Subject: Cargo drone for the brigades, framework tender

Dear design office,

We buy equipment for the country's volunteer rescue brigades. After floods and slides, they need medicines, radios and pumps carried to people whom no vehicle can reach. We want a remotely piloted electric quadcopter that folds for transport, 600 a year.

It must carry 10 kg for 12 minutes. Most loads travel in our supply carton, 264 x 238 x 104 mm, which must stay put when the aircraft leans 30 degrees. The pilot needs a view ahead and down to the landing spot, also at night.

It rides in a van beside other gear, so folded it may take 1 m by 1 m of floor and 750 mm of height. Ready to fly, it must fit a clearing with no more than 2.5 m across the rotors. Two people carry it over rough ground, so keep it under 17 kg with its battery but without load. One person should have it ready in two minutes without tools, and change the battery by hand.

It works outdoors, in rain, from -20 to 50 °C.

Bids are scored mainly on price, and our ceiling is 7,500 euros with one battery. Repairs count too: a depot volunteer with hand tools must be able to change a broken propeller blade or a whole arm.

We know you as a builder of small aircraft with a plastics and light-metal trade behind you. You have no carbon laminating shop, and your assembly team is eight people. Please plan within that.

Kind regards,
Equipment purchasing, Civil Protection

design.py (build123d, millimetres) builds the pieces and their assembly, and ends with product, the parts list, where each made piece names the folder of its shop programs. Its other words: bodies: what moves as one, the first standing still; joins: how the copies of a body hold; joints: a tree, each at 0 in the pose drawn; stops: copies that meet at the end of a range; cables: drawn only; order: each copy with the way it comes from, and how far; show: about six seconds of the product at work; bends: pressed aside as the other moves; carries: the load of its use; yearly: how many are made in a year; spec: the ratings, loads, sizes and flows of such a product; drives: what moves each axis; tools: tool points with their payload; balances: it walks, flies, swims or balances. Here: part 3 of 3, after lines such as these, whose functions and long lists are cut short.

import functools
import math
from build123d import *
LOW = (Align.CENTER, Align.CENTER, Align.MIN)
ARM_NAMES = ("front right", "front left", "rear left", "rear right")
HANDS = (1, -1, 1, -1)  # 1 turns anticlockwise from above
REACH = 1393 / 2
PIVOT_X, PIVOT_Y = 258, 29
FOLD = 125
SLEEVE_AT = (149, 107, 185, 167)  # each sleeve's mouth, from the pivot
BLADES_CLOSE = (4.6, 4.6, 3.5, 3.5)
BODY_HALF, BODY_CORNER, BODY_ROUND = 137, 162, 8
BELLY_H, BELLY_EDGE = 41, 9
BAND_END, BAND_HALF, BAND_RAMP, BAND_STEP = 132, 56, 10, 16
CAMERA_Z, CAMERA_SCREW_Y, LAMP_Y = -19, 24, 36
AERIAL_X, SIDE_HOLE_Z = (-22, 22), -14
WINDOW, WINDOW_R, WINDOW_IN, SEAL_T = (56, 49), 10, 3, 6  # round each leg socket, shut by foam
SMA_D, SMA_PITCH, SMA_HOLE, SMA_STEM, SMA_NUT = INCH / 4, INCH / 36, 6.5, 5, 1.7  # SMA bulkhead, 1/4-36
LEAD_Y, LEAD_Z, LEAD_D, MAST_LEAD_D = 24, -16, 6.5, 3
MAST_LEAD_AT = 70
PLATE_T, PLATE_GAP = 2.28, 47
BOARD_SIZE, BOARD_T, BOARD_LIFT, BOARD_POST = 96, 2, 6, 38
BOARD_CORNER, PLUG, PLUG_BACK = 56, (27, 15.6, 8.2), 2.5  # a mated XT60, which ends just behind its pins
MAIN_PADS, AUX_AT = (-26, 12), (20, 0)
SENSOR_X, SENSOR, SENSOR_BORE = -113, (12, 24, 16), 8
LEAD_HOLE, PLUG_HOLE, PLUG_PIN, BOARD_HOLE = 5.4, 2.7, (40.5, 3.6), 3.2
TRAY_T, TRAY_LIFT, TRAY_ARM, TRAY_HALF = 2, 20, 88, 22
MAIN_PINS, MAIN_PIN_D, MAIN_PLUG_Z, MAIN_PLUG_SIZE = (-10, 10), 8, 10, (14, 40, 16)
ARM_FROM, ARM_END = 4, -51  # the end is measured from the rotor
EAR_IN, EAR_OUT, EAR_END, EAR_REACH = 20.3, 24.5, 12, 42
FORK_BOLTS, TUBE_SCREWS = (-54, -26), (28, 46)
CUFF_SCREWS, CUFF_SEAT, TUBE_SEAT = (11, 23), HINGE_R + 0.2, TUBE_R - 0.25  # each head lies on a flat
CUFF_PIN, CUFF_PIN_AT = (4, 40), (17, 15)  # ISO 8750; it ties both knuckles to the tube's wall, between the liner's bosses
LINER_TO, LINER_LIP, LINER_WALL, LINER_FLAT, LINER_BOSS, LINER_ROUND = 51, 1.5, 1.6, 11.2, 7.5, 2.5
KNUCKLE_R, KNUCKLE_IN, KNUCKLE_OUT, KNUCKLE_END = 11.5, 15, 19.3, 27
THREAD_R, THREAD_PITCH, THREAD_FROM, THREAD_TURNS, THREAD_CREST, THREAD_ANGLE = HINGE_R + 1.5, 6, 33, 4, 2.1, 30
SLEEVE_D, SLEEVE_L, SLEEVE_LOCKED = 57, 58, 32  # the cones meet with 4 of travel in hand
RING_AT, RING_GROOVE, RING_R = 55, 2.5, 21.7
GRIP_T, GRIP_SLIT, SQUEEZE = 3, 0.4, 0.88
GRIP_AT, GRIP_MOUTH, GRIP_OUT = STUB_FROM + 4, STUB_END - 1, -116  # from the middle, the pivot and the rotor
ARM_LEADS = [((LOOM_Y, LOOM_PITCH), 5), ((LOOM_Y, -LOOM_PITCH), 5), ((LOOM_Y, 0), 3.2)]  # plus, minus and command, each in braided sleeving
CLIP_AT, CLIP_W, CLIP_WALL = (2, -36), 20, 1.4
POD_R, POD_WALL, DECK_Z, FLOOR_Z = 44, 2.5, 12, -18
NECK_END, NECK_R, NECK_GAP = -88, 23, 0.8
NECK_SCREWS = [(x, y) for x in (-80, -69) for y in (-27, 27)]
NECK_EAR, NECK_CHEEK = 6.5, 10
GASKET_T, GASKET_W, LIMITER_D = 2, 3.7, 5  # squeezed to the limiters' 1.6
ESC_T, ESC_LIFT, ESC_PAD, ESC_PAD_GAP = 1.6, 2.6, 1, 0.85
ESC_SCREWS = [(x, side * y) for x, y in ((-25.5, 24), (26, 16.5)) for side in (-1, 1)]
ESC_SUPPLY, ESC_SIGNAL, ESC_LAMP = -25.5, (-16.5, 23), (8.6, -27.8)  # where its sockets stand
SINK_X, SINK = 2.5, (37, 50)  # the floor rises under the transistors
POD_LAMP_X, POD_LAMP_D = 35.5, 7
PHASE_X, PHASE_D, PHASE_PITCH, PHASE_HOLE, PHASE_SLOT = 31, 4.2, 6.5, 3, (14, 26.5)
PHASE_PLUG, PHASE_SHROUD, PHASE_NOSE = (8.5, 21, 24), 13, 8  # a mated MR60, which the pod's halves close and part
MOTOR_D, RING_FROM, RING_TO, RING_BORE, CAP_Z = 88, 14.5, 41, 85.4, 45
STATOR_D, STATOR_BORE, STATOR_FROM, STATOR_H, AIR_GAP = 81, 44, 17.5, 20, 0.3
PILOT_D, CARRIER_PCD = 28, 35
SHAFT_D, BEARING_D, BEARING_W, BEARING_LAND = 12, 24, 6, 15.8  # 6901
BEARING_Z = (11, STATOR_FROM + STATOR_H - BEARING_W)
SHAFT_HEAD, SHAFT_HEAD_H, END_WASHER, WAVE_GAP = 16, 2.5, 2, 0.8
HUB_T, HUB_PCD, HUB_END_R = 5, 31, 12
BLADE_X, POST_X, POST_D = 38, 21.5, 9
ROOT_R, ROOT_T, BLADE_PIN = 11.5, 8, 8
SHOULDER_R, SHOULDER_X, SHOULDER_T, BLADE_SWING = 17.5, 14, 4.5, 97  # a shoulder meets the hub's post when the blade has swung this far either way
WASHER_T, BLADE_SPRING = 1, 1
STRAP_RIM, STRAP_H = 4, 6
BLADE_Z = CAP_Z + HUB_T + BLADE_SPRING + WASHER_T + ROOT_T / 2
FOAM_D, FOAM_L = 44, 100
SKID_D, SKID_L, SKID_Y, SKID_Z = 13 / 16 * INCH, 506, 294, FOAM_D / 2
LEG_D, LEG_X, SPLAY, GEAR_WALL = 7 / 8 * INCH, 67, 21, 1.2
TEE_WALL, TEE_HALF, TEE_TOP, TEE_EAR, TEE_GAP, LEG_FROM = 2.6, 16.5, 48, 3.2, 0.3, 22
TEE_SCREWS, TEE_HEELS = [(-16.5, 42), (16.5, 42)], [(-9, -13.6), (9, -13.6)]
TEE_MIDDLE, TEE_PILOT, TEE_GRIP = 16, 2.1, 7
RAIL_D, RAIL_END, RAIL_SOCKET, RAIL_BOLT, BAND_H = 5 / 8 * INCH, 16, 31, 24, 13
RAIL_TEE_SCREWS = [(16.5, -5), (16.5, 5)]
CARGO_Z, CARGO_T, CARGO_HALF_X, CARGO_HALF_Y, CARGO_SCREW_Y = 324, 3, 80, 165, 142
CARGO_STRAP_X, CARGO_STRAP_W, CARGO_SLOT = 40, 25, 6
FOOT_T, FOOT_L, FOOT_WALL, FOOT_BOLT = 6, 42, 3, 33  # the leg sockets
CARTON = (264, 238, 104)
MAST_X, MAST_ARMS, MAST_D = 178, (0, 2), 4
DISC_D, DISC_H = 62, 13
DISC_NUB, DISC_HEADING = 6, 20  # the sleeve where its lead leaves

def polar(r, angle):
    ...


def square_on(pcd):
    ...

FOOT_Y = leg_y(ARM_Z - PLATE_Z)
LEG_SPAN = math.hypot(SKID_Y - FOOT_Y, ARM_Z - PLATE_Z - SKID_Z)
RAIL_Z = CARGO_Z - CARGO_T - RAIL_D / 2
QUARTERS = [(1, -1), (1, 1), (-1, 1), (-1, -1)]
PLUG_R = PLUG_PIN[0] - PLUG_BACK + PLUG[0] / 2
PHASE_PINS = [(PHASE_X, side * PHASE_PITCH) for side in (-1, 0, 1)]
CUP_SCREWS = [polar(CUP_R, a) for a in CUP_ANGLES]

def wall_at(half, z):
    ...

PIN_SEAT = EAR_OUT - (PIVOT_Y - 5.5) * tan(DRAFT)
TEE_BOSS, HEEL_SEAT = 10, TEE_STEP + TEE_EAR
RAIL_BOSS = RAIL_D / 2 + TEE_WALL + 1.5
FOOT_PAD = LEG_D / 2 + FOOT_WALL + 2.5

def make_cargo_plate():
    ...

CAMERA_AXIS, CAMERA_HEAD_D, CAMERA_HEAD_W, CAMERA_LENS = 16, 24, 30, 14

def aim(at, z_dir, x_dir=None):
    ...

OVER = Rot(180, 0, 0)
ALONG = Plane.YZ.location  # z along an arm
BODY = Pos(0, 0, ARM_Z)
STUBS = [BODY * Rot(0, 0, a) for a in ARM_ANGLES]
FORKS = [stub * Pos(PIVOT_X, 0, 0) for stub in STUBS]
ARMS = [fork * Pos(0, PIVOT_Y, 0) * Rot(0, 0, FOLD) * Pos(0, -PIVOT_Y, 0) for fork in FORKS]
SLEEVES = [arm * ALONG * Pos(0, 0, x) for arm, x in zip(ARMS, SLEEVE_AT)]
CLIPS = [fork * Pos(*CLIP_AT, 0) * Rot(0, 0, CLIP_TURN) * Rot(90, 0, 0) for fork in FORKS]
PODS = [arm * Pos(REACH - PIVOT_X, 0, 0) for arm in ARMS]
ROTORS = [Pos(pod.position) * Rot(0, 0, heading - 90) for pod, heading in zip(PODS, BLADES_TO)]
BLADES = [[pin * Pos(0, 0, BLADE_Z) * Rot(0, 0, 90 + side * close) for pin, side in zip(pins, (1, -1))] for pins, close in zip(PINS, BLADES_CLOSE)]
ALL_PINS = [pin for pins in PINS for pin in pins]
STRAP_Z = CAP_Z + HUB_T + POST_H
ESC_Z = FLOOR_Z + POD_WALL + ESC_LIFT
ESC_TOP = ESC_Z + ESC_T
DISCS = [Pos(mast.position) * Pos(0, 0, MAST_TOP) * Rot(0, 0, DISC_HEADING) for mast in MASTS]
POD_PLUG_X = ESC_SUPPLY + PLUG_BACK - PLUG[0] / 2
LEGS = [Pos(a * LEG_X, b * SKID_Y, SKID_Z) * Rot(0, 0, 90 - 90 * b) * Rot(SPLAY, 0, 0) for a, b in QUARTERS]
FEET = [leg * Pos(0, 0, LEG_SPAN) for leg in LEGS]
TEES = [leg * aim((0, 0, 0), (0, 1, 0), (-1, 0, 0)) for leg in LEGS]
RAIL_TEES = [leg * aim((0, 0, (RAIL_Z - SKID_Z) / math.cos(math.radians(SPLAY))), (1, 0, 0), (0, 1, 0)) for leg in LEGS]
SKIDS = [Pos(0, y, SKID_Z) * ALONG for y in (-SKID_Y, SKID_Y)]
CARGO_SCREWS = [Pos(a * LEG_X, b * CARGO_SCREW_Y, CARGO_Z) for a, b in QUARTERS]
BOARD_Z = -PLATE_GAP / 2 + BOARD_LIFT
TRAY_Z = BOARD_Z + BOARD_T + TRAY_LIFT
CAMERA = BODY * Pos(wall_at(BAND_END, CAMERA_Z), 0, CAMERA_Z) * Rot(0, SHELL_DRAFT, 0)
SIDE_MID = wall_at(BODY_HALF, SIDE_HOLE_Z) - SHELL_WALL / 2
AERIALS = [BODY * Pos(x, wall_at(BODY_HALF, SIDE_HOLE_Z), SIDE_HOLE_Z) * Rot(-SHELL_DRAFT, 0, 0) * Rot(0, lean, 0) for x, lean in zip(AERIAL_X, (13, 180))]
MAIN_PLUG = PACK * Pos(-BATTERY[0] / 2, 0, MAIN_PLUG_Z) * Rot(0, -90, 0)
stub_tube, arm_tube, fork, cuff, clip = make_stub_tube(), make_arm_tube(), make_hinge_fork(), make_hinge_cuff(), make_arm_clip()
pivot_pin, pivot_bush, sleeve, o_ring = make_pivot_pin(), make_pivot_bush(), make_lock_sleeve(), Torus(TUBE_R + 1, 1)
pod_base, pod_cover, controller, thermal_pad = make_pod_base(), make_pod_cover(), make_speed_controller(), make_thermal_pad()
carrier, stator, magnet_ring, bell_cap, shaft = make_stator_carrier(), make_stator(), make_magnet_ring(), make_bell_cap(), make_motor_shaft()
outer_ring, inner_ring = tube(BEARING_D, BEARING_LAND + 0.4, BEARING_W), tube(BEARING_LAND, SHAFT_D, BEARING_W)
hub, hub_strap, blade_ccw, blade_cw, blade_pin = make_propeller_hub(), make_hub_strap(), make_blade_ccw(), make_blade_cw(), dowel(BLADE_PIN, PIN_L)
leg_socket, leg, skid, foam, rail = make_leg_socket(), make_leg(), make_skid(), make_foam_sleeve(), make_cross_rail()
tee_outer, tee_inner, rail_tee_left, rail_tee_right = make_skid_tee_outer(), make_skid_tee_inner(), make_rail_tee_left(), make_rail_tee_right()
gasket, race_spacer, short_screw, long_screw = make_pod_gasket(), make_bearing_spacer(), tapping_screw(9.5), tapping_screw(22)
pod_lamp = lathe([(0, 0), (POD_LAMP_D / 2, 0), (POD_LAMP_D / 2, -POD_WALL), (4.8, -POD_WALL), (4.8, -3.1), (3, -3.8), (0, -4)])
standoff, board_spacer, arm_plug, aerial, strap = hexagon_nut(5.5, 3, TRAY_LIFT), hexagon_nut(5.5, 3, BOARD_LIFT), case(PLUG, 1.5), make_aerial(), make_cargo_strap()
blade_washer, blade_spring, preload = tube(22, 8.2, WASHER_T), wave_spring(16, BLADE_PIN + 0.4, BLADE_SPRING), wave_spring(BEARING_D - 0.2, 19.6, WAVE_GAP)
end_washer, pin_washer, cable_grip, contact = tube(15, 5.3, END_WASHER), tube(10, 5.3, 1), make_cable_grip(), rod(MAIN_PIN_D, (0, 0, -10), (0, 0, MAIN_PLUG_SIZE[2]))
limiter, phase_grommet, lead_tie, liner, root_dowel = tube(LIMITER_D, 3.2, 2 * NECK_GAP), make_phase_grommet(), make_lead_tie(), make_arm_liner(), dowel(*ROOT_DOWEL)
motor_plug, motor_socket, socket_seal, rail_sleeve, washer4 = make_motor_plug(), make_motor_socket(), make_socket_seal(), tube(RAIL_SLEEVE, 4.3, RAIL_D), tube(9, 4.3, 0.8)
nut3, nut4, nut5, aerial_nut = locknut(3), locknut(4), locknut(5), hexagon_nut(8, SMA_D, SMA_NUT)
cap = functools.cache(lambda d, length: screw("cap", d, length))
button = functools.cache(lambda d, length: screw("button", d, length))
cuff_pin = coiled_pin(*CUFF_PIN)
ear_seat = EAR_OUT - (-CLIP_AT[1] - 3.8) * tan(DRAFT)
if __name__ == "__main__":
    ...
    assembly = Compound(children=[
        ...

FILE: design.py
        *[at * Pos(x, 0, 0) * ALONG * cable_grip for k in range(4) for at, x in ((STUBS[k], GRIP_AT), (FORKS[k], GRIP_MOUTH - GRIP_T), (PODS[k], GRIP_OUT - GRIP_T))],  # Cable grip
        *[at * fork for at in FORKS],  # Hinge fork
        *[at * Pos(x, 0, EAR_OUT) * cap(4, 55) for at in FORKS for x in FORK_BOLTS],  # Fork bolt
        *[at * Pos(x, 0, -EAR_OUT) * OVER * nut4 for at in FORKS for x in FORK_BOLTS],  # Fork nut
        *[at * clip for at in CLIPS],  # Arm clip
        *[at * Pos(*CLIP_AT, ear_seat) * cap(4, 55) for at in FORKS],  # Clip bolt
        *[at * Pos(*CLIP_AT, -ear_seat) * OVER * nut4 for at in FORKS],  # Clip nut
        *[at * Pos(0, PIVOT_Y, PIN_SEAT) * pivot_pin for at in FORKS],  # Pivot pin
        *[at * Pos(0, PIVOT_Y, -PIN_SEAT) * OVER * pin_washer for at in FORKS],  # Pivot washer
        *[at * Pos(0, PIVOT_Y, -PIN_SEAT - 1) * OVER * nut5 for at in FORKS],  # Pivot nut
        *[arm * arm_tube for arm in ARMS],  # Arm tube
        *[arm * cuff for arm in ARMS],  # Hinge cuff
        *[arm * Pos(0, PIVOT_Y, 0) * turn * Pos(0, 0, KNUCKLE_OUT) * pivot_bush for arm in ARMS for turn in (Rot(), OVER)],  # Pivot bush
        *[arm * liner for arm in ARMS],  # Arm liner
        *[arm * aim((x, -TUBE_SEAT, 0), (0, -1, 0)) * button(3, 8) for arm in ARMS for x in TUBE_SCREWS],  # Tube screw, nylon patch
        *[arm * aim((x, CUFF_SEAT, 0), (0, 1, 0)) * button(3, 12) for arm in ARMS for x in CUFF_SCREWS],  # Cuff screw, nylon patch
        *[arm * Pos(*CUFF_PIN_AT, -CUFF_PIN[1] / 2) * cuff_pin for arm in ARMS],  # Cuff pin
        *[at * sleeve for at in SLEEVES],  # Lock sleeve
        *[at * Pos(0, 0, RING_AT) * o_ring for at in SLEEVES],  # Sleeve ring

        *[pod * pod_base for pod in PODS],  # Pod base
        *[pod * OVER * pod_cover for pod in PODS],  # Pod cover
        *[pod * Pos(0, 0, -GASKET_T / 2) * gasket for pod in PODS],  # Pod gasket
        *[pod * Pos(*at, -NECK_GAP) * limiter for pod in PODS for at in CUP_SCREWS],  # Gasket limiter
        *[pod * Pos(PHASE_X, 0, DECK_Z - GRIP_T) * phase_grommet for pod in PODS],  # Phase grommet
        *[pod * Pos(PHASE_X, 0, ESC_TOP) * motor_socket for pod in PODS],  # Motor socket
        *[pod * Pos(PHASE_X, 0, ESC_TOP) * motor_plug for pod in PODS],  # Motor plug
        *[pod * Pos(POD_PLUG_X, 0, ESC_TOP) * arm_plug for pod in PODS],  # Pod plug
        *[pod * Pos(*at, NECK_EAR) * cap(3, 12) for pod in PODS for at in NECK_SCREWS],  # Neck screw, thread lock
        *[pod * Pos(*at, FLOOR_Z) * OVER * cap(3, 25) for pod in PODS for at in CUP_SCREWS],  # Cup screw, thread lock
        *[pod * Pos(SINK_X, 0, ESC_Z - ESC_PAD_GAP) * thermal_pad for pod in PODS],  # Thermal pad
        *[pod * Pos(0, 0, ESC_Z) * controller for pod in PODS],  # Speed controller
        *[pod * Pos(*at, ESC_TOP) * button(3, 6) for pod in PODS for at in ESC_SCREWS],  # Controller screw, thread lock
        *[pod * Pos(POD_LAMP_X, 0, FLOOR_Z + POD_WALL) * pod_lamp for pod in PODS],  # Pod lamp
        *[pod * carrier for pod in PODS],  # Stator carrier
        *[pod * Pos(*at, DECK_Z - POD_WALL) * OVER * button(4, 10) for pod in PODS for at in square_on(CARRIER_PCD)],  # Carrier screw, thread lock
        *[pod * stator for pod in PODS],  # Motor stator
        *[pod * Pos(0, 0, z) * outer_ring for pod in PODS for z in BEARING_Z],  # Bearing outer ring
        *[rotor * Pos(0, 0, z) * inner_ring for rotor in ROTORS for z in BEARING_Z],  # Bearing inner ring
        *[rotor * magnet_ring for rotor in ROTORS],  # Motor rotor
        *[pod * Pos(0, 0, BEARING_Z[1] - WAVE_GAP) * preload for pod in PODS],  # Preload spring
        *[rotor * Pos(0, 0, BEARING_Z[0] + BEARING_W) * race_spacer for rotor in ROTORS],  # Bearing spacer
        *[rotor * bell_cap for rotor in ROTORS],  # Bell cap
        *[rotor * shaft for rotor in ROTORS],  # Motor shaft
        *[rotor * Pos(0, 0, BEARING_Z[0]) * OVER * end_washer for rotor in ROTORS],  # Shaft washer
        *[rotor * Pos(0, 0, BEARING_Z[0] - END_WASHER) * OVER * button(5, 10) for rotor in ROTORS],  # Shaft screw, thread lock

        *[rotor * Pos(0, 0, CAP_Z) * hub for rotor in ROTORS],  # Propeller hub
        *[rotor * Pos(*at, CAP_Z + HUB_T) * button(4, 10) for rotor in ROTORS for at in square_on(HUB_PCD)],  # Hub screw, thread lock
        *[pin * Pos(0, 0, CAP_Z) * blade_pin for pin in ALL_PINS],  # Blade pin
        *[pin * Pos(0, 0, z) * blade_washer for pin in ALL_PINS for z in (BLADE_Z - ROOT_T / 2 - WASHER_T, BLADE_Z + ROOT_T / 2)],  # Blade washer
        *[pin * Pos(0, 0, CAP_Z + HUB_T) * blade_spring for pin in ALL_PINS],  # Blade spring
        *[at * blade_ccw for pair, hand in zip(BLADES, HANDS) if hand > 0 for at in pair],  # Blade CCW
        *[at * blade_cw for pair, hand in zip(BLADES, HANDS) if hand < 0 for at in pair],  # Blade CW
        *[rotor * Pos(0, 0, STRAP_Z) * hub_strap for rotor in ROTORS],  # Hub strap
        *[rotor * Pos(x, 0, STRAP_Z + STRAP_H) * button(5, 16) for rotor in ROTORS for x in (POST_X, -POST_X)],  # Strap screw, thread lock

        *[foot * leg_socket for foot in FEET],  # Leg socket
        *[BODY * Pos(a * LEG_X, b * (FOOT_Y - WINDOW_IN), -BELLY_H) * Rot(0, 0, 90 - 90 * b) * socket_seal for a, b in QUARTERS],  # Socket seal
        *[at * leg for at in LEGS],  # Leg
        *[foot * ALONG * Pos(0, -FOOT_BOLT, FOOT_PAD + 0.1) * cap(4, 40) for foot in FEET],  # Leg bolt
        *[foot * ALONG * Pos(0, -FOOT_BOLT, -FOOT_PAD - 0.1) * OVER * nut4 for foot in FEET],  # Leg nut
        *[at * rail_tee_right for at in RAIL_TEES],  # Rail tee right
        *[at * OVER * rail_tee_left for at in RAIL_TEES],  # Rail tee left
        *[tee * Pos(*at, TEE_EAR) * short_screw for tee in RAIL_TEES for at in RAIL_TEE_SCREWS],  # Band screw
        *[tee * Pos(*polar(RAIL_BOLT, 180 - SPLAY), RAIL_BOSS) * button(3, 30) for tee in RAIL_TEES],  # Rail bolt
        *[tee * Pos(*polar(RAIL_BOLT, 180 - SPLAY), -RAIL_BOSS) * OVER * nut3 for tee in RAIL_TEES],  # Rail nut
        *[Pos(x, 0, RAIL_Z) * rail for x in (LEG_X, -LEG_X)],  # Cross rail
        Pos(0, 0, CARGO_Z - CARGO_T) * make_cargo_plate(),  # Cargo plate-1
        *[at * cap(4, 25) for at in CARGO_SCREWS],  # Cargo screw
        *[at * Pos(0, 0, -CARGO_T - RAIL_D) * rail_sleeve for at in CARGO_SCREWS],  # Rail sleeve
        *[at * Pos(0, 0, -CARGO_T - RAIL_D) * OVER * washer4 for at in CARGO_SCREWS],  # Cargo washer
        *[at * Pos(0, 0, -CARGO_T - RAIL_D - 0.8) * OVER * nut4 for at in CARGO_SCREWS],  # Cargo nut
        *[tee * tee_outer for tee in TEES],  # Skid tee outer
        *[tee * Rot(0, 180, 0) * tee_inner for tee in TEES],  # Skid tee inner
        *[tee * Pos(*at, z) * short_screw for tee in TEES for places, z in ((TEE_SCREWS, TEE_EAR), (TEE_HEELS, HEEL_SEAT)) for at in places],  # Tee screw
        *[tee * Pos(0, TEE_MIDDLE, TEE_BOSS + 1) * long_screw for tee in TEES],  # Tee middle screw
        *[at * Pos(0, 0, -SKID_L / 2) * skid for at in SKIDS],  # Skid
        *[at * Pos(0, 0, x) * foam for at in SKIDS for x in (-FOAM_L / 2, -SKID_L / 2, SKID_L / 2 - FOAM_L)],  # Foam sleeve
        Pos(0, 0, CARGO_Z) * Box(*CARTON, align=LOW),  # Carton-1
        *[Pos(x, 0, CARGO_Z - CARGO_T) * strap for x in (CARGO_STRAP_X, -CARGO_STRAP_X)],  # Cargo strap
    ])


# ---------------------------------------------------------------- product

def point(place, *at):
    return [round(v, 3) for v in (place * Pos(*at)).position]


def way(place, *direction):
    return [round(v, 5) + 0 for v in (place * Pos(*direction)).position - place.position]


def of(k, *names):
    """Arm k's (or leg k's) copies; a pair gives a name and how many each has."""
    counted = [(name, 1) if isinstance(name, str) else name for name in names]
    return [f"{name}-{k * n + i + 1}" for name, n in counted for i in range(n)]


def one(k, name):
    return f"{name}-{k + 1}"


def every(name, count):
    return of(0, (name, count))


def blade_names(k):
    return of(k // 2, ("Blade CCW" if HANDS[k] > 0 else "Blade CW", 2))


def put(copies, side=None, travel=30, **more):
    step = {"put": [copies] if isinstance(copies, str) else copies, **more}
    return {**step, "from": side, "travel": travel} if side else step


def tapped(d, pitch, *ends):
    return [{"male": False, "d": d, "pitch": pitch, "from": start, "to": end} for start, end in ends]


UP, DOWN = [0, 0, 1], [0, 0, -1]
FOUR = range(4)
BLACK, NYLON, ANODISED, COATED, STEEL = "#232429 plastic", "PA6-GF30", "#26272d anodised", "#1d1e22 paint", "stainless steel"
CARBON, GREEN = "#26272c plastic", "#0c7a5c paint"
MADE = {
    "Canopy": ("ASA", GREEN), "Lower shell": ("ASA", GREEN), "Root collar": (NYLON, BLACK),
    "Bottom plate": ("aluminium 6061-T6", ANODISED), "Top plate": ("aluminium 6061-T6", ANODISED), "Avionics tray": ("phenolic laminate", CARBON), "Cargo plate": ("phenolic laminate", CARBON),
    "Root clamp": ("aluminium 6063-T6", ANODISED), "Plate spacer": ("aluminium 6061-T6", "aluminium"), "Battery tray": ("aluminium 5052-H32", ANODISED),
    "Distribution board": ("FR4", "green plastic"), "Speed controller": ("FR4", "green plastic"), "Thermal pad": ("silicone", "light blue rubber"), "Battery pad": ("foam", "black rubber"),
    "Socket seal": ("foam", "black rubber"), "Arm liner": (NYLON, BLACK),
    "Hinge fork": (NYLON, BLACK), "Hinge cuff": (NYLON, BLACK), "Arm clip": (NYLON, BLACK), "Lock sleeve": ("aluminium 6063-T6", ANODISED),
    "Pivot pin": ("stainless steel 303", STEEL), "Pivot bush": ("phosphor bronze", "bronze"), "Cable grip": ("rubber EPDM", "black rubber"), "Phase grommet": ("rubber EPDM", "black rubber"),
    "Pod base": ("aluminium A380", COATED), "Pod cover": ("aluminium A380", COATED), "Stator carrier": ("aluminium 6061-T6", "aluminium"),
    "Bell cap": ("aluminium 6061-T6", ANODISED), "Motor shaft": ("stainless steel 420", STEEL), "Bearing spacer": ("aluminium 6061-T6", "aluminium"), "Pod gasket": ("rubber EPDM", "black rubber"),
    "Propeller hub": ("aluminium 7075-T6", ANODISED), "Hub strap": ("aluminium 7075-T6", ANODISED),
    "Blade CCW": ("PPS-GF40", "#3a3b41 plastic"), "Blade CW": ("PPS-GF40", "#3a3b41 plastic"),
    "Leg socket": ("aluminium A380", COATED), "Leg": ("aluminium 6061-T6", ANODISED), "Skid": ("aluminium 6061-T6", ANODISED),
    "Cross rail": ("aluminium 6061-T6", ANODISED), "Foam sleeve": ("foam", "#3c3c40 rubber"),
    "Skid tee outer": (NYLON, BLACK), "Skid tee inner": (NYLON, BLACK), "Rail tee left": (NYLON, BLACK), "Rail tee right": (NYLON, BLACK),
    "Mast clamp": ("aluminium 6061-T6", ANODISED), "Mast plate": ("aluminium 6061-T6", ANODISED),
}
FASTENERS = {
    "Frame bolt": "ISO4762 M4x60", "Frame nut": "ISO10511 M4", "Socket bolt, thread lock": "ISO4762 M4x60", "Collar screw, nylon patch": "ISO7380 M3x16", "Board screw, thread lock": "ISO7380 M3x16", "Tray screw, thread lock": "ISO7380 M3x8",
    "Camera screw, nylon patch": "ISO7380 M3x8", "Mast screw, thread lock": "ISO4762 M3x12", "Hanger screw": "ISO4762 M4x25", "Hanger nut": "ISO10511 M4",
    "Pinch screw, thread lock": "ISO4762 M3x16", "Fork bolt": "ISO4762 M4x55", "Fork nut": "ISO10511 M4", "Clip bolt": "ISO4762 M4x55", "Clip nut": "ISO10511 M4", "Pivot washer": "ISO7089 M5", "Pivot nut": "ISO7040 M5",
    "Root dowel": "ISO2338 4x6", "Tube screw, nylon patch": "ISO7380 M3x8", "Cuff screw, nylon patch": "ISO7380 M3x12",
    "Neck screw, thread lock": "ISO4762 M3x12", "Cup screw, thread lock": "ISO4762 M3x25", "Controller screw, thread lock": "ISO7380 M3x6",
    "Carrier screw, thread lock": "ISO7380 M4x10", "Shaft screw, thread lock": "ISO7380 M5x10", "Hub screw, thread lock": "ISO7380 M4x10", "Strap screw, thread lock": "ISO7380 M5x16", "Blade pin": "ISO2338 8x20",
    "Leg bolt": "ISO4762 M4x40", "Leg nut": "ISO10511 M4", "Band screw": "TAPPING 2.9x9.5", "Rail bolt": "ISO7380 M3x30", "Rail nut": "ISO10511 M3",
    "Cargo screw": "ISO4762 M4x25", "Cargo washer": "ISO7089 M4", "Cargo nut": "ISO10511 M4", "Tee screw": "TAPPING 2.9x9.5", "Tee middle screw": "TAPPING 2.9x22",
    "Bearing outer ring": "BEARING 6901", "Bearing inner ring": "BEARING 6901",
}
MOTOR = "frameless brushless outrunner motor 8120, 36 slots, 42 magnets, 100 rpm/V, 48 V 2.5 kW, sensorless"
MAIN_PLUG_UNIT = "QS8 anti-spark plug with 8 mm contacts, 110 A, 300 A for seconds"
CAMERA_UNIT = "FPV camera 0.01 lux 12 V 9 W with two lamps ahead, two lamps of 150 lm down and a tilt servo with potentiometer"
# Name, material, finish and grams of what is sold as a unit
UNITS = {
    "Stub tube": ("3K carbon fibre tube 40 x 37, short cut length", "carbon fibre", CARBON, 42), "Arm tube": ("3K carbon fibre tube 40 x 37, long cut length", "carbon fibre", CARBON, 108),
    "Mast rod": ("carbon fibre rod 4, cut to length", "carbon fibre", CARBON, 2),
    "Motor stator": (MOTOR, "electrical steel and copper", "copper", 400), "Motor rotor": (MOTOR, "steel", COATED, 135),
    "Camera": (CAMERA_UNIT, "ABS", BLACK, 80), "Camera head": (CAMERA_UNIT, "ABS", BLACK, 18), "Lamp window": ("LED lens 19", "acrylic", "clear", 0.5),
    "Flight controller": ("flight controller 5 V 3 W with gyros, accelerometers and barometer", "aluminium", "dark grey paint", 55),
    "Power module": ("power module 12S to 5 V and 12 V, 40 W", "aluminium", "dark grey paint", 40), "Receiver": ("2.4 GHz control and video receiver 12 V 3 W, 10 km", "ABS", BLACK, 30),
    "Satellite disc": ("GNSS receiver with compass 5 V 0.5 W", "ASA", "white plastic", 45), "Aerial": ("2.4 GHz whip aerial with SMA elbow", "TPU", "dark grey plastic", 8),
    "Aerial nut": ("SMA bulkhead nut 1/4-36", "brass", "nickel", 0.4), "Camera lens": ("lens cover glass 11", "glass", "clear", 0.2),
    "Safety button": ("sealed safety button with status LED 5 V 1 W", "PC", "clear", 12), "Pod lamp": ("navigation LED module 12 V 0.5 W", "PC", "clear", 1),
    "Battery": ("lithium polymer battery 12S 44.4 V 16 Ah in a flat hard case, with protection that cuts off at 300 A, balancing socket and thermistor", "lithium polymer cells in a PC-ABS case", "dark grey plastic", 4300),
    "Main plug": (MAIN_PLUG_UNIT, "PA6", BLACK, 17), "Main plug contact": (MAIN_PLUG_UNIT, "copper", "gold", 9), "Arm plug": ("XT60 plug and socket 60 A", "PA6", "yellow plastic", 8),
    "Pod plug": ("XT60 plug and socket 60 A", "PA6", "yellow plastic", 8), "Motor plug": ("MR60 plug, three poles 60 A, upright on the board", "PA6", "yellow plastic", 4),
    "Motor socket": ("MR60 socket, three poles 60 A", "PA6", "yellow plastic", 4), "Current sensor": ("Hall current sensor 250 A, ring type, 5 V 0.1 W", "PBT", BLACK, 14),
    "Battery strap": ("webbing strap 20 x 600 with cam buckle and sewn ends", "fabric", "black fabric", 28), "Cargo strap": ("lashing strap 25 x 1000 with cam buckle, 125 daN", "fabric", "black fabric", 45),
    "Rail sleeve": ("round spacer 1/4 x 5/8 inch, bore 4.3", "aluminium", "aluminium", 0.7),
    "Grommet": ("rubber grommet 11 x 3, slit", "rubber EPDM", "black rubber", 0.8), "Lead grommet": ("rubber grommet 11 x 6.5", "rubber EPDM", "black rubber", 0.6),
    "Standoff": ("hexagon standoff M3 x 20, tapped through", "aluminium", "aluminium", 1.1), "Board spacer": ("hexagon standoff M3 x 6, tapped through", "aluminium", "aluminium", 0.3),
    "Blade washer": ("nylon thrust washer 8.2 x 22 x 1", "PA6", BLACK, 0.4), "Preload spring": ("wave spring washer 19.6 x 23.8 x 0.3, 1.8 high, 30 N at 0.8", "spring steel", STEEL, 0.3),
    "Blade spring": ("wave spring washer 8.4 x 16 x 0.3, 1.9 high, 60 N at 1.0", "stainless spring steel 301", STEEL, 0.3),
    "Gasket limiter": ("spacer ring 5 x 3.2 x 1.6", "aluminium", "aluminium", 0.1), "Lead tie": ("cable tie 2.5 x 100, cut off", "PA6", BLACK, 0.1),
    "Cuff pin": ("coiled spring pin ISO 8750 4 x 40, 4.3 across when free", "stainless steel 304", "blackened steel", 2.4),
    "Shaft washer": ("DIN 7349 M5 washer", "stainless steel 304", STEEL, 2.4), "Carton": ("sample carton", "card", "#1d3557 paint", 1500),
}
pieces = {name: {"folder": name.lower().replace(" ", "_"), "material": material, "finish": finish} for name, (material, finish) in MADE.items()}
pieces |= {name: {"bought": size, "finish": STEEL} for name, size in FASTENERS.items()}
pieces |= {name: dict(zip(("bought", "material", "finish", "grams"), unit)) for name, unit in UNITS.items()}
pieces |= {name: {"bought": "ORING 40x2", "material": "rubber EPDM"} for name in ("Sleeve ring", "Collar ring")}
pieces["Carton"]["prop"] = True
# Of the clip only the two jaws bend
pieces["Arm clip"]["flexible"] = pieces["Blade spring"]["flexible"] = pieces["Preload spring"]["flexible"] = True
pieces["Standoff"]["threads"] = tapped(3, 0.5, ([0, 0, 0], [0, 0, TRAY_LIFT]))
pieces["Board spacer"]["threads"] = tapped(3, 0.5, ([0, 0, 0], [0, 0, BOARD_LIFT]))
pieces["Aerial"]["threads"] = [{"male": True, "d": SMA_D, "pitch": SMA_PITCH, "from": [0, 0, 0], "to": [0, -SMA_STEM, 0]}]
pieces["Aerial nut"]["threads"] = tapped(SMA_D, SMA_PITCH, ([0, 0, 0], [0, 0, SMA_NUT]))
pieces["Camera"]["threads"] = tapped(3, 0.5, *(([0, y, 0], [8, y, 0]) for y in (-CAMERA_SCREW_Y, CAMERA_SCREW_Y)))

bodies, joints, stops, joins, drives = {"frame": ["Bottom plate-1"]}, [], [], [], []
FOLDS = [f"{name} fold" for name in ARM_NAMES]
SPREAD = {fold: -FOLD for fold in FOLDS}
BLADE_MEET = 5.5

for k, name in enumerate(ARM_NAMES):
    arm, rotor, sleeve_joint, blades = f"{name} arm", f"{name} rotor", f"{name} lock", blade_names(k)
    bodies[arm] = of(k, "Arm tube", "Hinge cuff", ("Pivot bush", 2), "Arm liner", ("Tube screw, nylon patch", 2), ("Cuff screw, nylon patch", 2), "Cuff pin", "Pod base", "Pod cover", "Pod gasket", ("Gasket limiter", 2),
                     "Phase grommet", "Motor socket", "Motor plug", "Pod plug", ("Neck screw, thread lock", 4), ("Cup screw, thread lock", 2), "Thermal pad", "Speed controller",
                     ("Controller screw, thread lock", 4), "Pod lamp", "Stator carrier", ("Carrier screw, thread lock", 4), "Motor stator", ("Bearing outer ring", 2), "Preload spring") + of(k, ("Cable grip", 3))[2:]
    bodies[f"{name} sleeve"] = of(k, "Lock sleeve", "Sleeve ring")
    bodies[f"{name} bell"] = of(k, "Bell cap", "Motor rotor", ("Bearing inner ring", 2), "Bearing spacer", "Motor shaft", "Shaft washer", "Shaft screw, thread lock", "Propeller hub", ("Hub screw, thread lock", 4),
                                ("Blade pin", 2), ("Blade washer", 4), ("Blade spring", 2), "Hub strap", ("Strap screw, thread lock", 2))
    locked, slack = SLEEVE_LOCKED - SLEEVE_AT[k], REACH + NECK_END - PIVOT_X - SLEEVE_L - SLEEVE_AT[k]
    opened = {f"{name} blade {n + 1}": -side * (90 + BLADES_CLOSE[k]) for n, side in enumerate((1, -1))}
    # The clip holds the arm folded, and the sleeve holds it open. The sleeve slides to its thread, and goes the last 25 only by turning, until the cones grip
    joints += [{"name": FOLDS[k], "type": "hinge", "on": "frame", "moves": arm, "at": point(FORKS[k], 0, PIVOT_Y, 0), "axis": UP, "range": [-FOLD, 0], "after": {FOLDS[k - 1]: -60},
                "holds_by": [one((k + 1) % 4, "Arm clip"), one(k, "Arm tube")]},
               {"name": sleeve_joint, "type": "turn-slide", "on": arm, "moves": f"{name} sleeve", "at": point(SLEEVES[k], 0, 0, 0), "axis": way(ARMS[k], 1, 0, 0),
                "range": [locked, slack], "after": SPREAD, "holds_by": of(k, "Sleeve ring", "Arm tube")},
               {"name": rotor, "type": "hinge", "on": arm, "moves": f"{name} bell", "at": point(PODS[k], 0, 0, CAP_Z), "axis": [0, 0, HANDS[k]], "after": SPREAD | opened}]
    for n, side in enumerate((1, -1)):
        bodies[f"{name} blade {n + 1}"], swung = [blades[n]], -side * (90 + BLADES_CLOSE[k] + BLADE_SWING)
        stops.append({"joint": f"{name} blade {n + 1}", "at": swung, "between": [blades[n], one(k, "Propeller hub")]})
        joints.append({"name": f"{name} blade {n + 1}", "type": "hinge", "on": f"{name} bell", "moves": f"{name} blade {n + 1}", "at": point(BLADES[k][n], 0, 0, 0), "axis": UP, "after": SPREAD,
                       "range": sorted([swung, side * (BLADE_MEET - BLADES_CLOSE[k])]), "holds_by": [of(k, ("Blade washer", 4))[2 * n], blades[n]]})
    stops += [{"joint": FOLDS[k], "at": -FOLD, "between": of(k, "Arm liner", "Hinge fork")}, {"joint": FOLDS[k], "at": 0, "between": [one(k, "Arm tube"), one((k + 1) % 4, "Arm clip")]},
              {"joint": f"{sleeve_joint}.slide", "at": slack, "between": of(k, "Lock sleeve", "Pod base")}]
    drives.append({"joint": rotor, "by": of(k, "Motor stator", "Motor rotor"), "rated": 2.6, "peak": 5.2, "speed": 3840 * 6, "brake": False})
    for first, others, how in (("Stub tube", ["Hinge fork"], "glue"), ("Stub tube", [("Root clamp", 2)], "clamp"), ("Arm tube", ["Hinge cuff", "Arm liner"], "glue"), ("Hinge cuff", [("Pivot bush", 2), "Cuff pin"], "press"),
                               ("Arm tube", ["Pod base", "Pod cover"], "clamp"), ("Stator carrier", ["Motor stator", ("Bearing outer ring", 2)], "glue"),
                               ("Phase grommet", ["Pod base", "Motor socket"], "glue"), ("Speed controller", ["Motor plug", "Pod plug"], "solder"), ("Leg", ["Leg socket"], "glue"), ("Leg socket", ["Socket seal"], "press"),
                               ("Bell cap", ["Motor rotor"], "glue"), ("Bell cap", ["Motor shaft"], "press"), ("Propeller hub", [("Blade pin", 2)], "press"), ("Pod cover", ["Pod lamp", "Thermal pad"], "glue"),
                               ("Leg", ["Skid tee outer", "Skid tee inner", "Rail tee left", "Rail tee right"], "clamp")):
        joins += [[one(k, first), other, how] for other in of(k, *others)]
    joins += [[one(k, "Arm plug"), "Distribution board-1", "solder"]] + [[tee, one(QUARTERS[k][1] > 0, "Skid"), "clamp"] for tee in of(k, "Skid tee outer", "Skid tee inner")]
    joins += [[grip, pipe, "press"] for grip, pipe in zip(of(k, ("Cable grip", 3)), of(k, "Stub tube", "Stub tube", "Arm tube"))]
    joins += [[pin, clamp, "press"] for pin, clamp in zip(of(k, ("Root dowel", 2)), of(k, ("Root clamp", 2)))]
for k in range(2):
    joins += [[one(k, "Mast clamp"), one(MAST_ARMS[k], "Stub tube"), "clamp"], [*of(k, "Mast rod", "Mast clamp"), "glue"], [*of(k, "Mast rod", "Mast plate"), "glue"], [*of(k, "Satellite disc", "Mast plate"), "glue"],
              *([window, "Camera-1", "glue"] for window in of(k, ("Lamp window", 2)))]
    joins += [[one(k, "Cargo strap"), "Cargo plate-1", "tie"]]
    joins += [[foam_sleeve, one(k, "Skid"), "press"] for foam_sleeve in of(k, ("Foam sleeve", 3))]
joins += [["Battery strap-1", "Battery tray-1", "tie"], ["Battery strap-1", "Battery-1", "tie"], ["Battery-1", "Battery tray-1", "rests"]]
# The avionics, current sensor, satellite discs, safety button and pad are stuck on with tape
joins += [[unit, "Avionics tray-1", "glue"] for unit in of(0, "Flight controller", "Power module", "Receiver")]
joins += [["Current sensor-1", "Bottom plate-1", "glue"], ["Safety button-1", "Lower shell-1", "glue"], ["Battery pad-1", "Battery tray-1", "glue"], ["Camera lens-1", "Camera head-1", "glue"], ["Carton-1", "Cargo plate-1", "rests"]]
# The plug's contacts are sprung, and pull out by hand; the grommets sit in the wall by their groove
joins += [[contact, "Battery-1", "press"] for contact in every("Main plug contact", 2)]
joins += [[ring, "Lower shell-1", "press"] for ring in of(0, ("Grommet", 2), ("Lead grommet", 2))]
bodies["camera head"] = ["Camera head-1", "Camera lens-1"]
joints.append({"name": "camera tilt", "type": "hinge", "on": "frame", "moves": "camera head", "at": point(CAMERA, CAMERA_AXIS, 0, 0), "axis": [0, 1, 0], "range": [-10, 85]})
drives.append({"joint": "camera tilt", "by": ["Camera-1", "Camera head-1"], "rated": 0.05, "peak": 0.1, "speed": 60})


def arm_steps(k):
    """The groups of one arm, built on the bench."""
    back, side, other = way(FORKS[k], -1, 0, 0), way(ARMS[k], 0, 1, 0), way(ARMS[k], 0, -1, 0)
    along, rings = way(ARMS[k], 1, 0, 0), list(zip(of(k, ("Bearing outer ring", 2)), of(k, ("Bearing inner ring", 2))))
    motor = [put(one(k, "Stator carrier")), put(list(rings[0]), DOWN), put(of(k, "Bearing spacer", "Preload spring"), UP), put(list(rings[1]), UP), put(of(k, "Motor stator", "Motor rotor"), UP, 40),
             put(one(k, "Bell cap"), UP), put(one(k, "Motor shaft"), UP, 45), put(one(k, "Shaft washer"), DOWN), put(one(k, "Shaft screw, thread lock"), DOWN),
             put(one(k, "Pod base"), DOWN, 40), put(of(k, ("Carrier screw, thread lock", 4)), DOWN), put(one(k, "Phase grommet"), DOWN, 15), put(one(k, "Motor socket"), DOWN, 25)]
    controller = [put(one(k, "Speed controller")), put(of(k, "Motor plug", "Pod plug"), UP)]
    cover = [put(one(k, "Pod cover")), put(one(k, "Pod lamp"), DOWN), put(one(k, "Thermal pad"), UP), put(f"@controller {k + 1}", UP, 35), put(of(k, ("Controller screw, thread lock", 4)), UP),
             put(one(k, "Pod gasket"), UP), put(of(k, ("Gasket limiter", 2)), UP)]
    sleeve = [put(one(k, "Lock sleeve")), put(one(k, "Sleeve ring"), along, 15)]
    collar = [put(one(k, "Root collar")), put(one(k, "Collar ring"), back, 10)]
    bushes = of(k, ("Pivot bush", 2))
    outer = [put(one(k, "Hinge cuff")), put(bushes[0], UP, 15), put(bushes[1], DOWN, 15), put(one(k, "Arm tube"), other, 50), put(one(k, "Arm liner"), way(ARMS[k], -1, 0, 0), 65),
             put(of(k, ("Tube screw, nylon patch", 2)), other, 20), put(of(k, ("Cuff screw, nylon patch", 2)), side, 30), put(one(k, "Cuff pin"), UP, 45), put(of(k, ("Cable grip", 3))[2], along, 72),
             put(f"@sleeve {k + 1}", along, 300), put(f"@cover {k + 1}", DOWN, 50), put(f"@motor {k + 1}", UP, 50), put(of(k, ("Neck screw, thread lock", 4)), UP), put(of(k, ("Cup screw, thread lock", 2)), DOWN, 35)]
    inner = [put(one(k, "Hinge fork")), put(one(k, "Stub tube"), back, 60), put(of(k, ("Fork bolt", 2)), UP, 60), put(of(k, ("Fork nut", 2)), DOWN),
             put(one(k, "Arm clip"), way(CLIPS[k], 1, 0, 0), 40), put(one(k, "Clip bolt"), UP, 60), put(one(k, "Clip nut"), DOWN)]
    if k in MAST_ARMS:
        n = MAST_ARMS.index(k)
        inner += [put(one(n, "Mast clamp"), back, 100), put(one(n, "Mast screw, thread lock"), way(FORKS[k], 0, 1, 0))]
    clamps, pinch, dowels = (of(k, (name, 2)) for name in ("Root clamp", "Pinch screw, thread lock", "Root dowel"))
    inner += [put(f"@collar {k + 1}", back, 90), put(clamps[0], DOWN), put(clamps[1], UP), put(dowels[0], DOWN, 15), put(dowels[1], UP, 15), put(pinch[0], DOWN, 40), put(pinch[1], UP, 40)]
    leg = [put(one(k, "Leg")), put(one(k, "Leg socket"), way(LEGS[k], 0, 0, 1), 55), put(one(k, "Socket seal"), way(LEGS[k], 0, 0, -1), LEG_SPAN // 1),
           put(one(k, "Leg bolt"), way(LEGS[k], 1, 0, 0), 45), put(one(k, "Leg nut"), way(LEGS[k], -1, 0, 0), 15)]
    groups = {"motor": motor, "controller": controller, "cover": cover, "sleeve": sleeve, "outer arm": outer, "collar": collar, "stub": inner, "leg": leg}
    return [{"group": f"{name} {k + 1}", "steps": steps} for name, steps in groups.items()]


def leg_steps(k):
    """The rail tee, the leg with its socket, and the skid tee."""
    up, outward, inward, x, minus_x = (way(LEGS[k], *v) for v in ((0, 0, 1), (0, 1, 0), (0, -1, 0), (1, 0, 0), (-1, 0, 0)))
    band = [put(one(k, "Rail sleeve"), UP), put(one(k, "Rail tee left"), minus_x), put(one(k, "Rail tee right"), x), put(of(k, ("Band screw", 2), "Rail bolt"), x, 35), put(one(k, "Rail nut"), minus_x, 20)]
    leg = [put(f"@leg {k + 1}", up, 320), put(one(k, "Skid tee inner"), inward)]
    tee = [put(one(k, "Skid tee outer"), outward), put(of(k, ("Tee screw", 4), "Tee middle screw"), outward, 35)]
    return band, leg, tee


# Each arm's loom is made up with its plugs. It is drawn through the outer tube and plugged into the open pod; when the arm is pinned, it goes
# through the stub to its sockets under the hatch. The satellite discs are plugged in there too, and the canopy shuts last.
NOSE, TAILWARD, LEFT = [1, 0, 0], [-1, 0, 0], [0, 1, 0]
bands, legs, tees = zip(*(leg_steps(k) for k in FOUR))
order = [step for k in FOUR for step in arm_steps(k)]
for k in range(2):
    foams = of(k, ("Foam sleeve", 3))
    order += [{"group": f"skid {k + 1}", "steps": [put(one(k, "Skid")), put(foams[0], NOSE, 310), put(foams[1], TAILWARD, 110), put(foams[2], NOSE, 110)]},
              {"group": f"rail {k + 1}", "steps": [put(one(k, "Cross rail")), *bands[2 * k], *bands[2 * k + 1]]}]
order += [
    {"group": "gear", "steps": [put("Cargo plate-1"), put("@rail 1", DOWN), put("@rail 2", DOWN), put(every("Cargo screw", 4), UP), put(every("Cargo washer", 4), DOWN), put(every("Cargo nut", 4), DOWN),
                                *sum(legs, []), put("@skid 1", way(LEGS[0], 0, 1, 0), 40), put("@skid 2", way(LEGS[1], 0, 1, 0), 40), *sum(tees, [])]},
    {"group": "camera", "steps": [put(["Camera-1", "Camera head-1"]), put(of(0, ("Lamp window", 2), "Camera lens"), way(CAMERA, 1, 0, 0)), put(of(1, ("Lamp window", 2)), way(CAMERA, 0, 0, -1))]},
    {"group": "belly", "steps": [put("Lower shell-1"), put("@camera", way(CAMERA, 1, 0, 0)), put(every("Camera screw, nylon patch", 2), way(CAMERA, -1, 0, 0)), put("Safety button-1", TAILWARD),
                                 put(every("Lead grommet", 2), TAILWARD, 10), put(every("Aerial", 2), way(AERIALS[0], 0, 1, 0)), put(every("Aerial nut", 2), way(AERIALS[0], 0, -1, 0), 10)]},
    {"group": "board", "steps": [put("Distribution board-1"), put(every("Arm plug", 4), UP)]},
    {"group": "tray", "steps": [put("Battery tray-1"), put("Battery pad-1", UP)]},
    put("Bottom plate-1"), put(every("Board screw, thread lock", 4), DOWN), put(every("Board spacer", 4), UP), put("@board", UP), put(every("Standoff", 4), UP),
    put("Avionics tray-1", UP), put(every("Tray screw, thread lock", 4), UP), put(of(0, "Flight controller", "Power module", "Receiver", "Current sensor"), UP),
    *(put(f"@stub {k + 1}", UP, 70) for k in FOUR), put(every("Plate spacer", 4), UP, 60),
    put("Top plate-1", UP), put(every("Frame bolt", 8), UP, 65), put(every("Frame nut", 8), DOWN),
    put("@belly", DOWN, 130), put("@gear", DOWN, 140), put(every("Socket bolt, thread lock", 12), UP, 65),
    put(every("Lead tie", 2), in_place="tied"), put(every("Hanger screw", 4), UP, 80), put("@tray", path=[[0, 0, -45], [-300, 0, 0]]), put(every("Hanger nut", 4), DOWN, 55)]
for k in FOUR:
    root_grip, mouth_grip, _ = of(k, ("Cable grip", 3))
    order += [put(f"@outer arm {k + 1}", way(ARMS[k], 0, -1, 0), 70), put(one(k, "Pivot pin"), UP, 65), put(one(k, "Pivot washer"), DOWN), put(one(k, "Pivot nut"), DOWN),
              put(mouth_grip, way(FORKS[k], 1, 0, 0), 95), put(root_grip, path=[way(STUBS[k], -28, 0, 0), [0, 0, 60]])]
order += [put(every("Mast rod", 2), UP), put(every("Mast plate", 2), UP), put(every("Satellite disc", 2), UP), put("Grommet-1", LEFT, 10), put("Grommet-2", NOSE, 10),
          put("Canopy-1", path=[[0, 0, 52], [110, 110, 0], [0, 0, 100]]), *(put(of(k, ("Collar screw, nylon patch", 2)), way(STUBS[k], 1, 0, 0), 18) for k in FOUR)]
for k in FOUR:
    washers = of(k, ("Blade washer", 4))
    order += [{"group": f"hub {k + 1}", "steps": [put(one(k, "Propeller hub")), put(of(k, ("Blade pin", 2)), UP)]}, put(f"@hub {k + 1}", UP), put(of(k, ("Hub screw, thread lock", 4)), UP),
              put(of(k, ("Blade spring", 2)), UP), put(washers[::2], UP),
              *(put(name, UP, 25) for name in blade_names(k)[::-HANDS[k]]), put(washers[1::2], UP), put(one(k, "Hub strap"), UP), put(of(k, ("Strap screw, thread lock", 2)), UP)]
order += [put("Battery-1", TAILWARD, 300), put("Battery strap-1", in_place="tied"), put(of(0, "Main plug", ("Main plug contact", 2)), TAILWARD),
          put("Carton-1", NOSE, 230), put(every("Cargo strap", 2), in_place="tied")]


def cable(d, colour, *route):
    """Each stop of the route is a body, a place, a point in it and a heading."""
    return {"d": d, "finish": f"{colour} rubber", "through": [[body, point(place, *at), way(place, *heading)] for body, place, at, heading in route]}


def in_body(d, colour, *route):
    return cable(d, colour, *(("frame", BODY, at, heading) for at, heading in route))


def through_arm(k, lead):
    """Down the stub, 3.5 clear of the fork's bolts, round the pivot and through the liner. In the outer tube the loom is set in a long coil, which
    draws the 46 of slack back in as the arm opens; folded, it is pulled nearly straight"""
    arm, on, ((y, z), _) = f"{ARM_NAMES[k]} arm", (1, 0, 0), lead
    half_way = FORKS[k] * Pos(0, PIVOT_Y, 0) * Rot(0, 0, FOLD / 2) * Pos(0, -PIVOT_Y, 0)
    return [("frame", STUBS[k], (GRIP_AT, y, z), on), ("frame", FORKS[k], (GRIP_MOUTH, y, z), on), ("frame", half_way, (0, y, z), on),
            (arm, ARMS[k], (ARM_FROM, y, z), on), (arm, ARMS[k], (LINER_TO, y, z), on), (arm, PODS[k], (GRIP_OUT, y, z), on)]


def disc_lead(n):
    return point(BODY.inverse() * DISCS[n], DISC_D / 2 + DISC_NUB, 0, DISC_H / 2)


# 44.4 V (50.4 full) from the battery, 61 A in hover and 220 A for seconds: main plug, two 8 AWG leads, distribution board. The plug is the isolator; the transmitter disarms, and the safety button must be pressed before it can arm.
# The current sensor on the plus lead (5 V from the flight controller) counts the charge used.
# Each motor: its speed controller in the pod, through an MR60 (24 A in hover, 55 A at most), fed by two 12 AWG leads with an XT60 at each end, and commanded by a three-core lead from the flight controller.
# The controller reads its shunts: it limits at 55 A, shuts the bridge at 98 A or on a stall, derates from 100 C at its thermistor, and reports both. It starts on a 2 s ramp, in which the blades lag 10 degrees.
# Each pod lamp: 12 V, 40 mA from its speed controller.
# 44.4 V, 1 A behind a 3 A fuse: the power module, which gives 5 V, 2 A (flight controller, satellite discs, safety button) and 12 V, 1 A (receiver, camera with lamps and tilt servo).
BOARD_TOP, DECK = BOARD_Z + BOARD_T, TRAY_Z + TRAY_T + 7
cables = []
for k, name in enumerate(ARM_NAMES):
    arm, (sx, sy) = f"{name} arm", QUARTERS[k]
    for side, lead in zip((1, -1), ARM_LEADS):
        cables.append(cable(lead[1], "black", ("frame", STUBS[k], (PLUG_R + PLUG[0] / 2, side * PLUG_PIN[1], BOARD_TOP + PLUG[2] / 2), (1, 0, 0)), *through_arm(k, lead),
                            (arm, PODS[k], (POD_PLUG_X - PLUG[0] / 2, side * PLUG_PIN[1], ESC_TOP + PLUG[2] / 2), (1, 0, 0))))
    cables.append(cable(ARM_LEADS[2][1], "black", ("frame", BODY, (sx * 27, sy * 14, DECK), (sx, sy * 0.6, 0)), *through_arm(k, ARM_LEADS[2]),
                        (arm, PODS[k], (ARM_END - 8, 12, 3), (1, 0.15, 0.05)), (arm, PODS[k], (-28, 19, 4.5), (1, 0.35, 0)), (arm, PODS[k], (*ESC_SIGNAL, ESC_TOP + 4), (0, 0, -1))))
    for at, colour in zip(PHASE_PINS, ("blue", "yellow", "black")):
        cables.append(cable(PHASE_D, colour, *((arm, PODS[k], (*at, z), (0, 0, 1)) for z in (ESC_TOP + PHASE_PLUG[2], STATOR_FROM - 2.5))))
    cables.append(cable(1.5, "white", (arm, PODS[k], (*ESC_LAMP, ESC_TOP + 4), (0, 0, 1)), (arm, PODS[k], (17, -24, -1), (1, 0.3, 0)), (arm, PODS[k], (33, -20, ESC_TOP + 2), (0.5, 0.4, -1)),
                        (arm, PODS[k], (38, -8, ESC_Z - 1.3), (0, 1, 0)), (arm, PODS[k], (POD_LAMP_X + 1.5, 0, FLOOR_Z + POD_WALL + 0.5), (-0.3, 1, -0.1))))
for side, colour in ((1, "red"), (-1, "black")):
    cables.append(in_body(LEAD_D, colour, (point(BODY.inverse() * MAIN_PLUG, 0, side * MAIN_PINS[1], MAIN_PLUG_SIZE[2]), (-1, 0, 0)), ((-182, side * 18, -48), (0, side * 0.2, 1)), ((-BAND_END - 3, side * LEAD_Y, LEAD_Z), (1, 0, 0)),
                          ((SENSOR_X + SENSOR[0], side * LEAD_Y, LEAD_Z), (1, 0, 0)), ((-60, side * 15, BOARD_TOP + 7), (1, -side * 0.1, 0.05)), ((MAIN_PADS[0], side * MAIN_PADS[1], BOARD_TOP + 2), (1, 0, -0.4))))
    cables.append(in_body(1.6, colour, ((AUX_AT[0], AUX_AT[1] + side * 2, BOARD_TOP), (-0.5, 0, 1)), ((-10, side * 8, -3), (-1, 0, 0)), ((-85, side * 8, -3), (-1, 0, 0)), ((-94, side * 8, DECK - 8), (0, 0, 1)), ((-85, side * 8, DECK), (1, 0, 0))))
LEAD_IN = SIDE_MID + 4
cables += [
    in_body(MAST_LEAD_D, "black", (disc_lead(0), (*polar(1, DISC_HEADING), -0.1)), ((171, -108, 98), (0, 0, -1)), ((158, -104, 45), (-0.1, 0.15, -1)),
            ((153, -76, 0), (-0.1, 0.5, -1)), ((LEAD_IN, -MAST_LEAD_AT, SIDE_HOLE_Z), (-1, 0, 0)), ((LEAD_IN - 8, -MAST_LEAD_AT, SIDE_HOLE_Z), (-1, 0, 0)), ((108, -48, 0), (-1, 1, 0.6)), ((60, -12, DECK), (-1, 0.4, 0)), ((27, -6, DECK), (-1, 0, 0))),
    in_body(MAST_LEAD_D, "black", (disc_lead(1), (*polar(1, DISC_HEADING), -0.1)), ((-81, 143, 98), (0.1, 0.05, -1)), ((-78, 150, 45), (0.05, 0.1, -1)),
            ((-72, 153, 0), (0.1, 0, -1)), ((-MAST_LEAD_AT, LEAD_IN, SIDE_HOLE_Z), (0, -1, 0)), ((-MAST_LEAD_AT, LEAD_IN - 8, SIDE_HOLE_Z), (0, -1, 0)), ((-48, 106, 0), (1, -1, 0.6)), ((-27, 50, DECK + 4), (0.2, -1, 0)), ((-20, 19.5, DECK), (0, -1, 0))),
    *(in_body(2, "grey", ((x, wall_at(BODY_HALF, SIDE_HOLE_Z) - SMA_STEM, SIDE_HOLE_Z), (0, -1, 0)), ((x / 2, 110, 0), (0, -0.6, 1)), ((x / 3, 86, DECK), (0, -1, 0))) for x in AERIAL_X),
    in_body(3, "black", ((wall_at(BAND_END, CAMERA_Z), 0, CAMERA_Z), (-1, 0, 0)), ((120, 0, CAMERA_Z), (-1, 0, 0)), ((92, 26, 0), (-0.6, 1, 1)), ((52, 50, DECK + 5), (-1, 0.5, 0)), ((18, 60, DECK), (-1, 0, 0))),
    in_body(2, "black", ((-wall_at(BAND_END, CAMERA_Z), 0, CAMERA_Z), (1, 0, 0)), ((-122, 0, CAMERA_Z), (1, 0, 0)), ((-100, 0, 8), (0.3, 0, 1)), ((-65, 0, DECK + 10), (1, 0, 0)), ((-27, -5, DECK + 3), (1, 0, -0.2))),
    in_body(2, "grey", ((SENSOR_X, LEAD_Y, SENSOR[2] - PLATE_GAP / 2), (0, 0, 1)), ((-96, 22, DECK - 3), (1, -0.1, 0.2)), ((-46, 18, DECK - 3), (1, -0.15, 0)), ((-27, 9, DECK - 3), (1, -0.3, 0))),
    in_body(3, "black", ((-45, 3, DECK), (1, 0, 0)), ((-27, 3, DECK), (1, 0, 0))),
    in_body(2.5, "black", ((-55, 15, DECK + 3), (0, 1, 0.3)), ((-42, 55, DECK + 10), (0.7, 0.7, 0)), ((-18, 65, DECK + 3), (1, 0, -0.2))),
    in_body(2.5, "black", ((10, 44, DECK), (0, -1, 0)), ((10, 19.5, DECK), (0, -1, 0)))]

LOCK_TURNS = THREAD_TURNS + 1
show = [{"move": {fold: -60 for fold in FOLDS}, "seconds": 0.7}, {"move": SPREAD, "seconds": 0.8},
        {"move": {f"{name} lock.slide": SLEEVE_LOCKED + LOCK_TURNS * THREAD_PITCH - x for name, x in zip(ARM_NAMES, SLEEVE_AT)}, "seconds": 0.5},
        {"move": {f"{name} lock.slide": SLEEVE_LOCKED - x for name, x in zip(ARM_NAMES, SLEEVE_AT)} | {f"{name} lock.turn": -360 * LOCK_TURNS for name in ARM_NAMES}, "seconds": 0.8},
        {"move": {f"{name} blade {n + 1}": -side * (90 + close) for name, close in zip(ARM_NAMES, BLADES_CLOSE) for n, side in enumerate((1, -1))}, "seconds": 1},
        {"move": {f"{name} rotor": 1620 for name in ARM_NAMES} | {"camera tilt": 70}, "seconds": 2.5, "steady": True}]

product = {
    "name": "Folding heavy lift delivery quadcopter drone",
    "yearly": 600,
    "pieces": pieces, "bodies": bodies, "joins": joins, "joints": joints, "stops": stops, "drives": drives, "order": order, "cables": cables, "show": show,
    "bends": [[one((k + 1) % 4, "Arm clip"), one(k, "Arm tube")] for k in FOUR],
    "tools": [{"on": "Cargo plate-1", "at": [0, 0, CARGO_Z], "payload_kg": 10}],
    "carries": [{"on": ["Cargo plate-1"], "newtons": 98}],
    "balances": True,
    "spec": {"grams": 14500, "volts": 44.4, "watts": 2700, "run_hours": 0.2, "rpm": 2600, "use": "outdoor", "celsius": [-20, 50]},
}
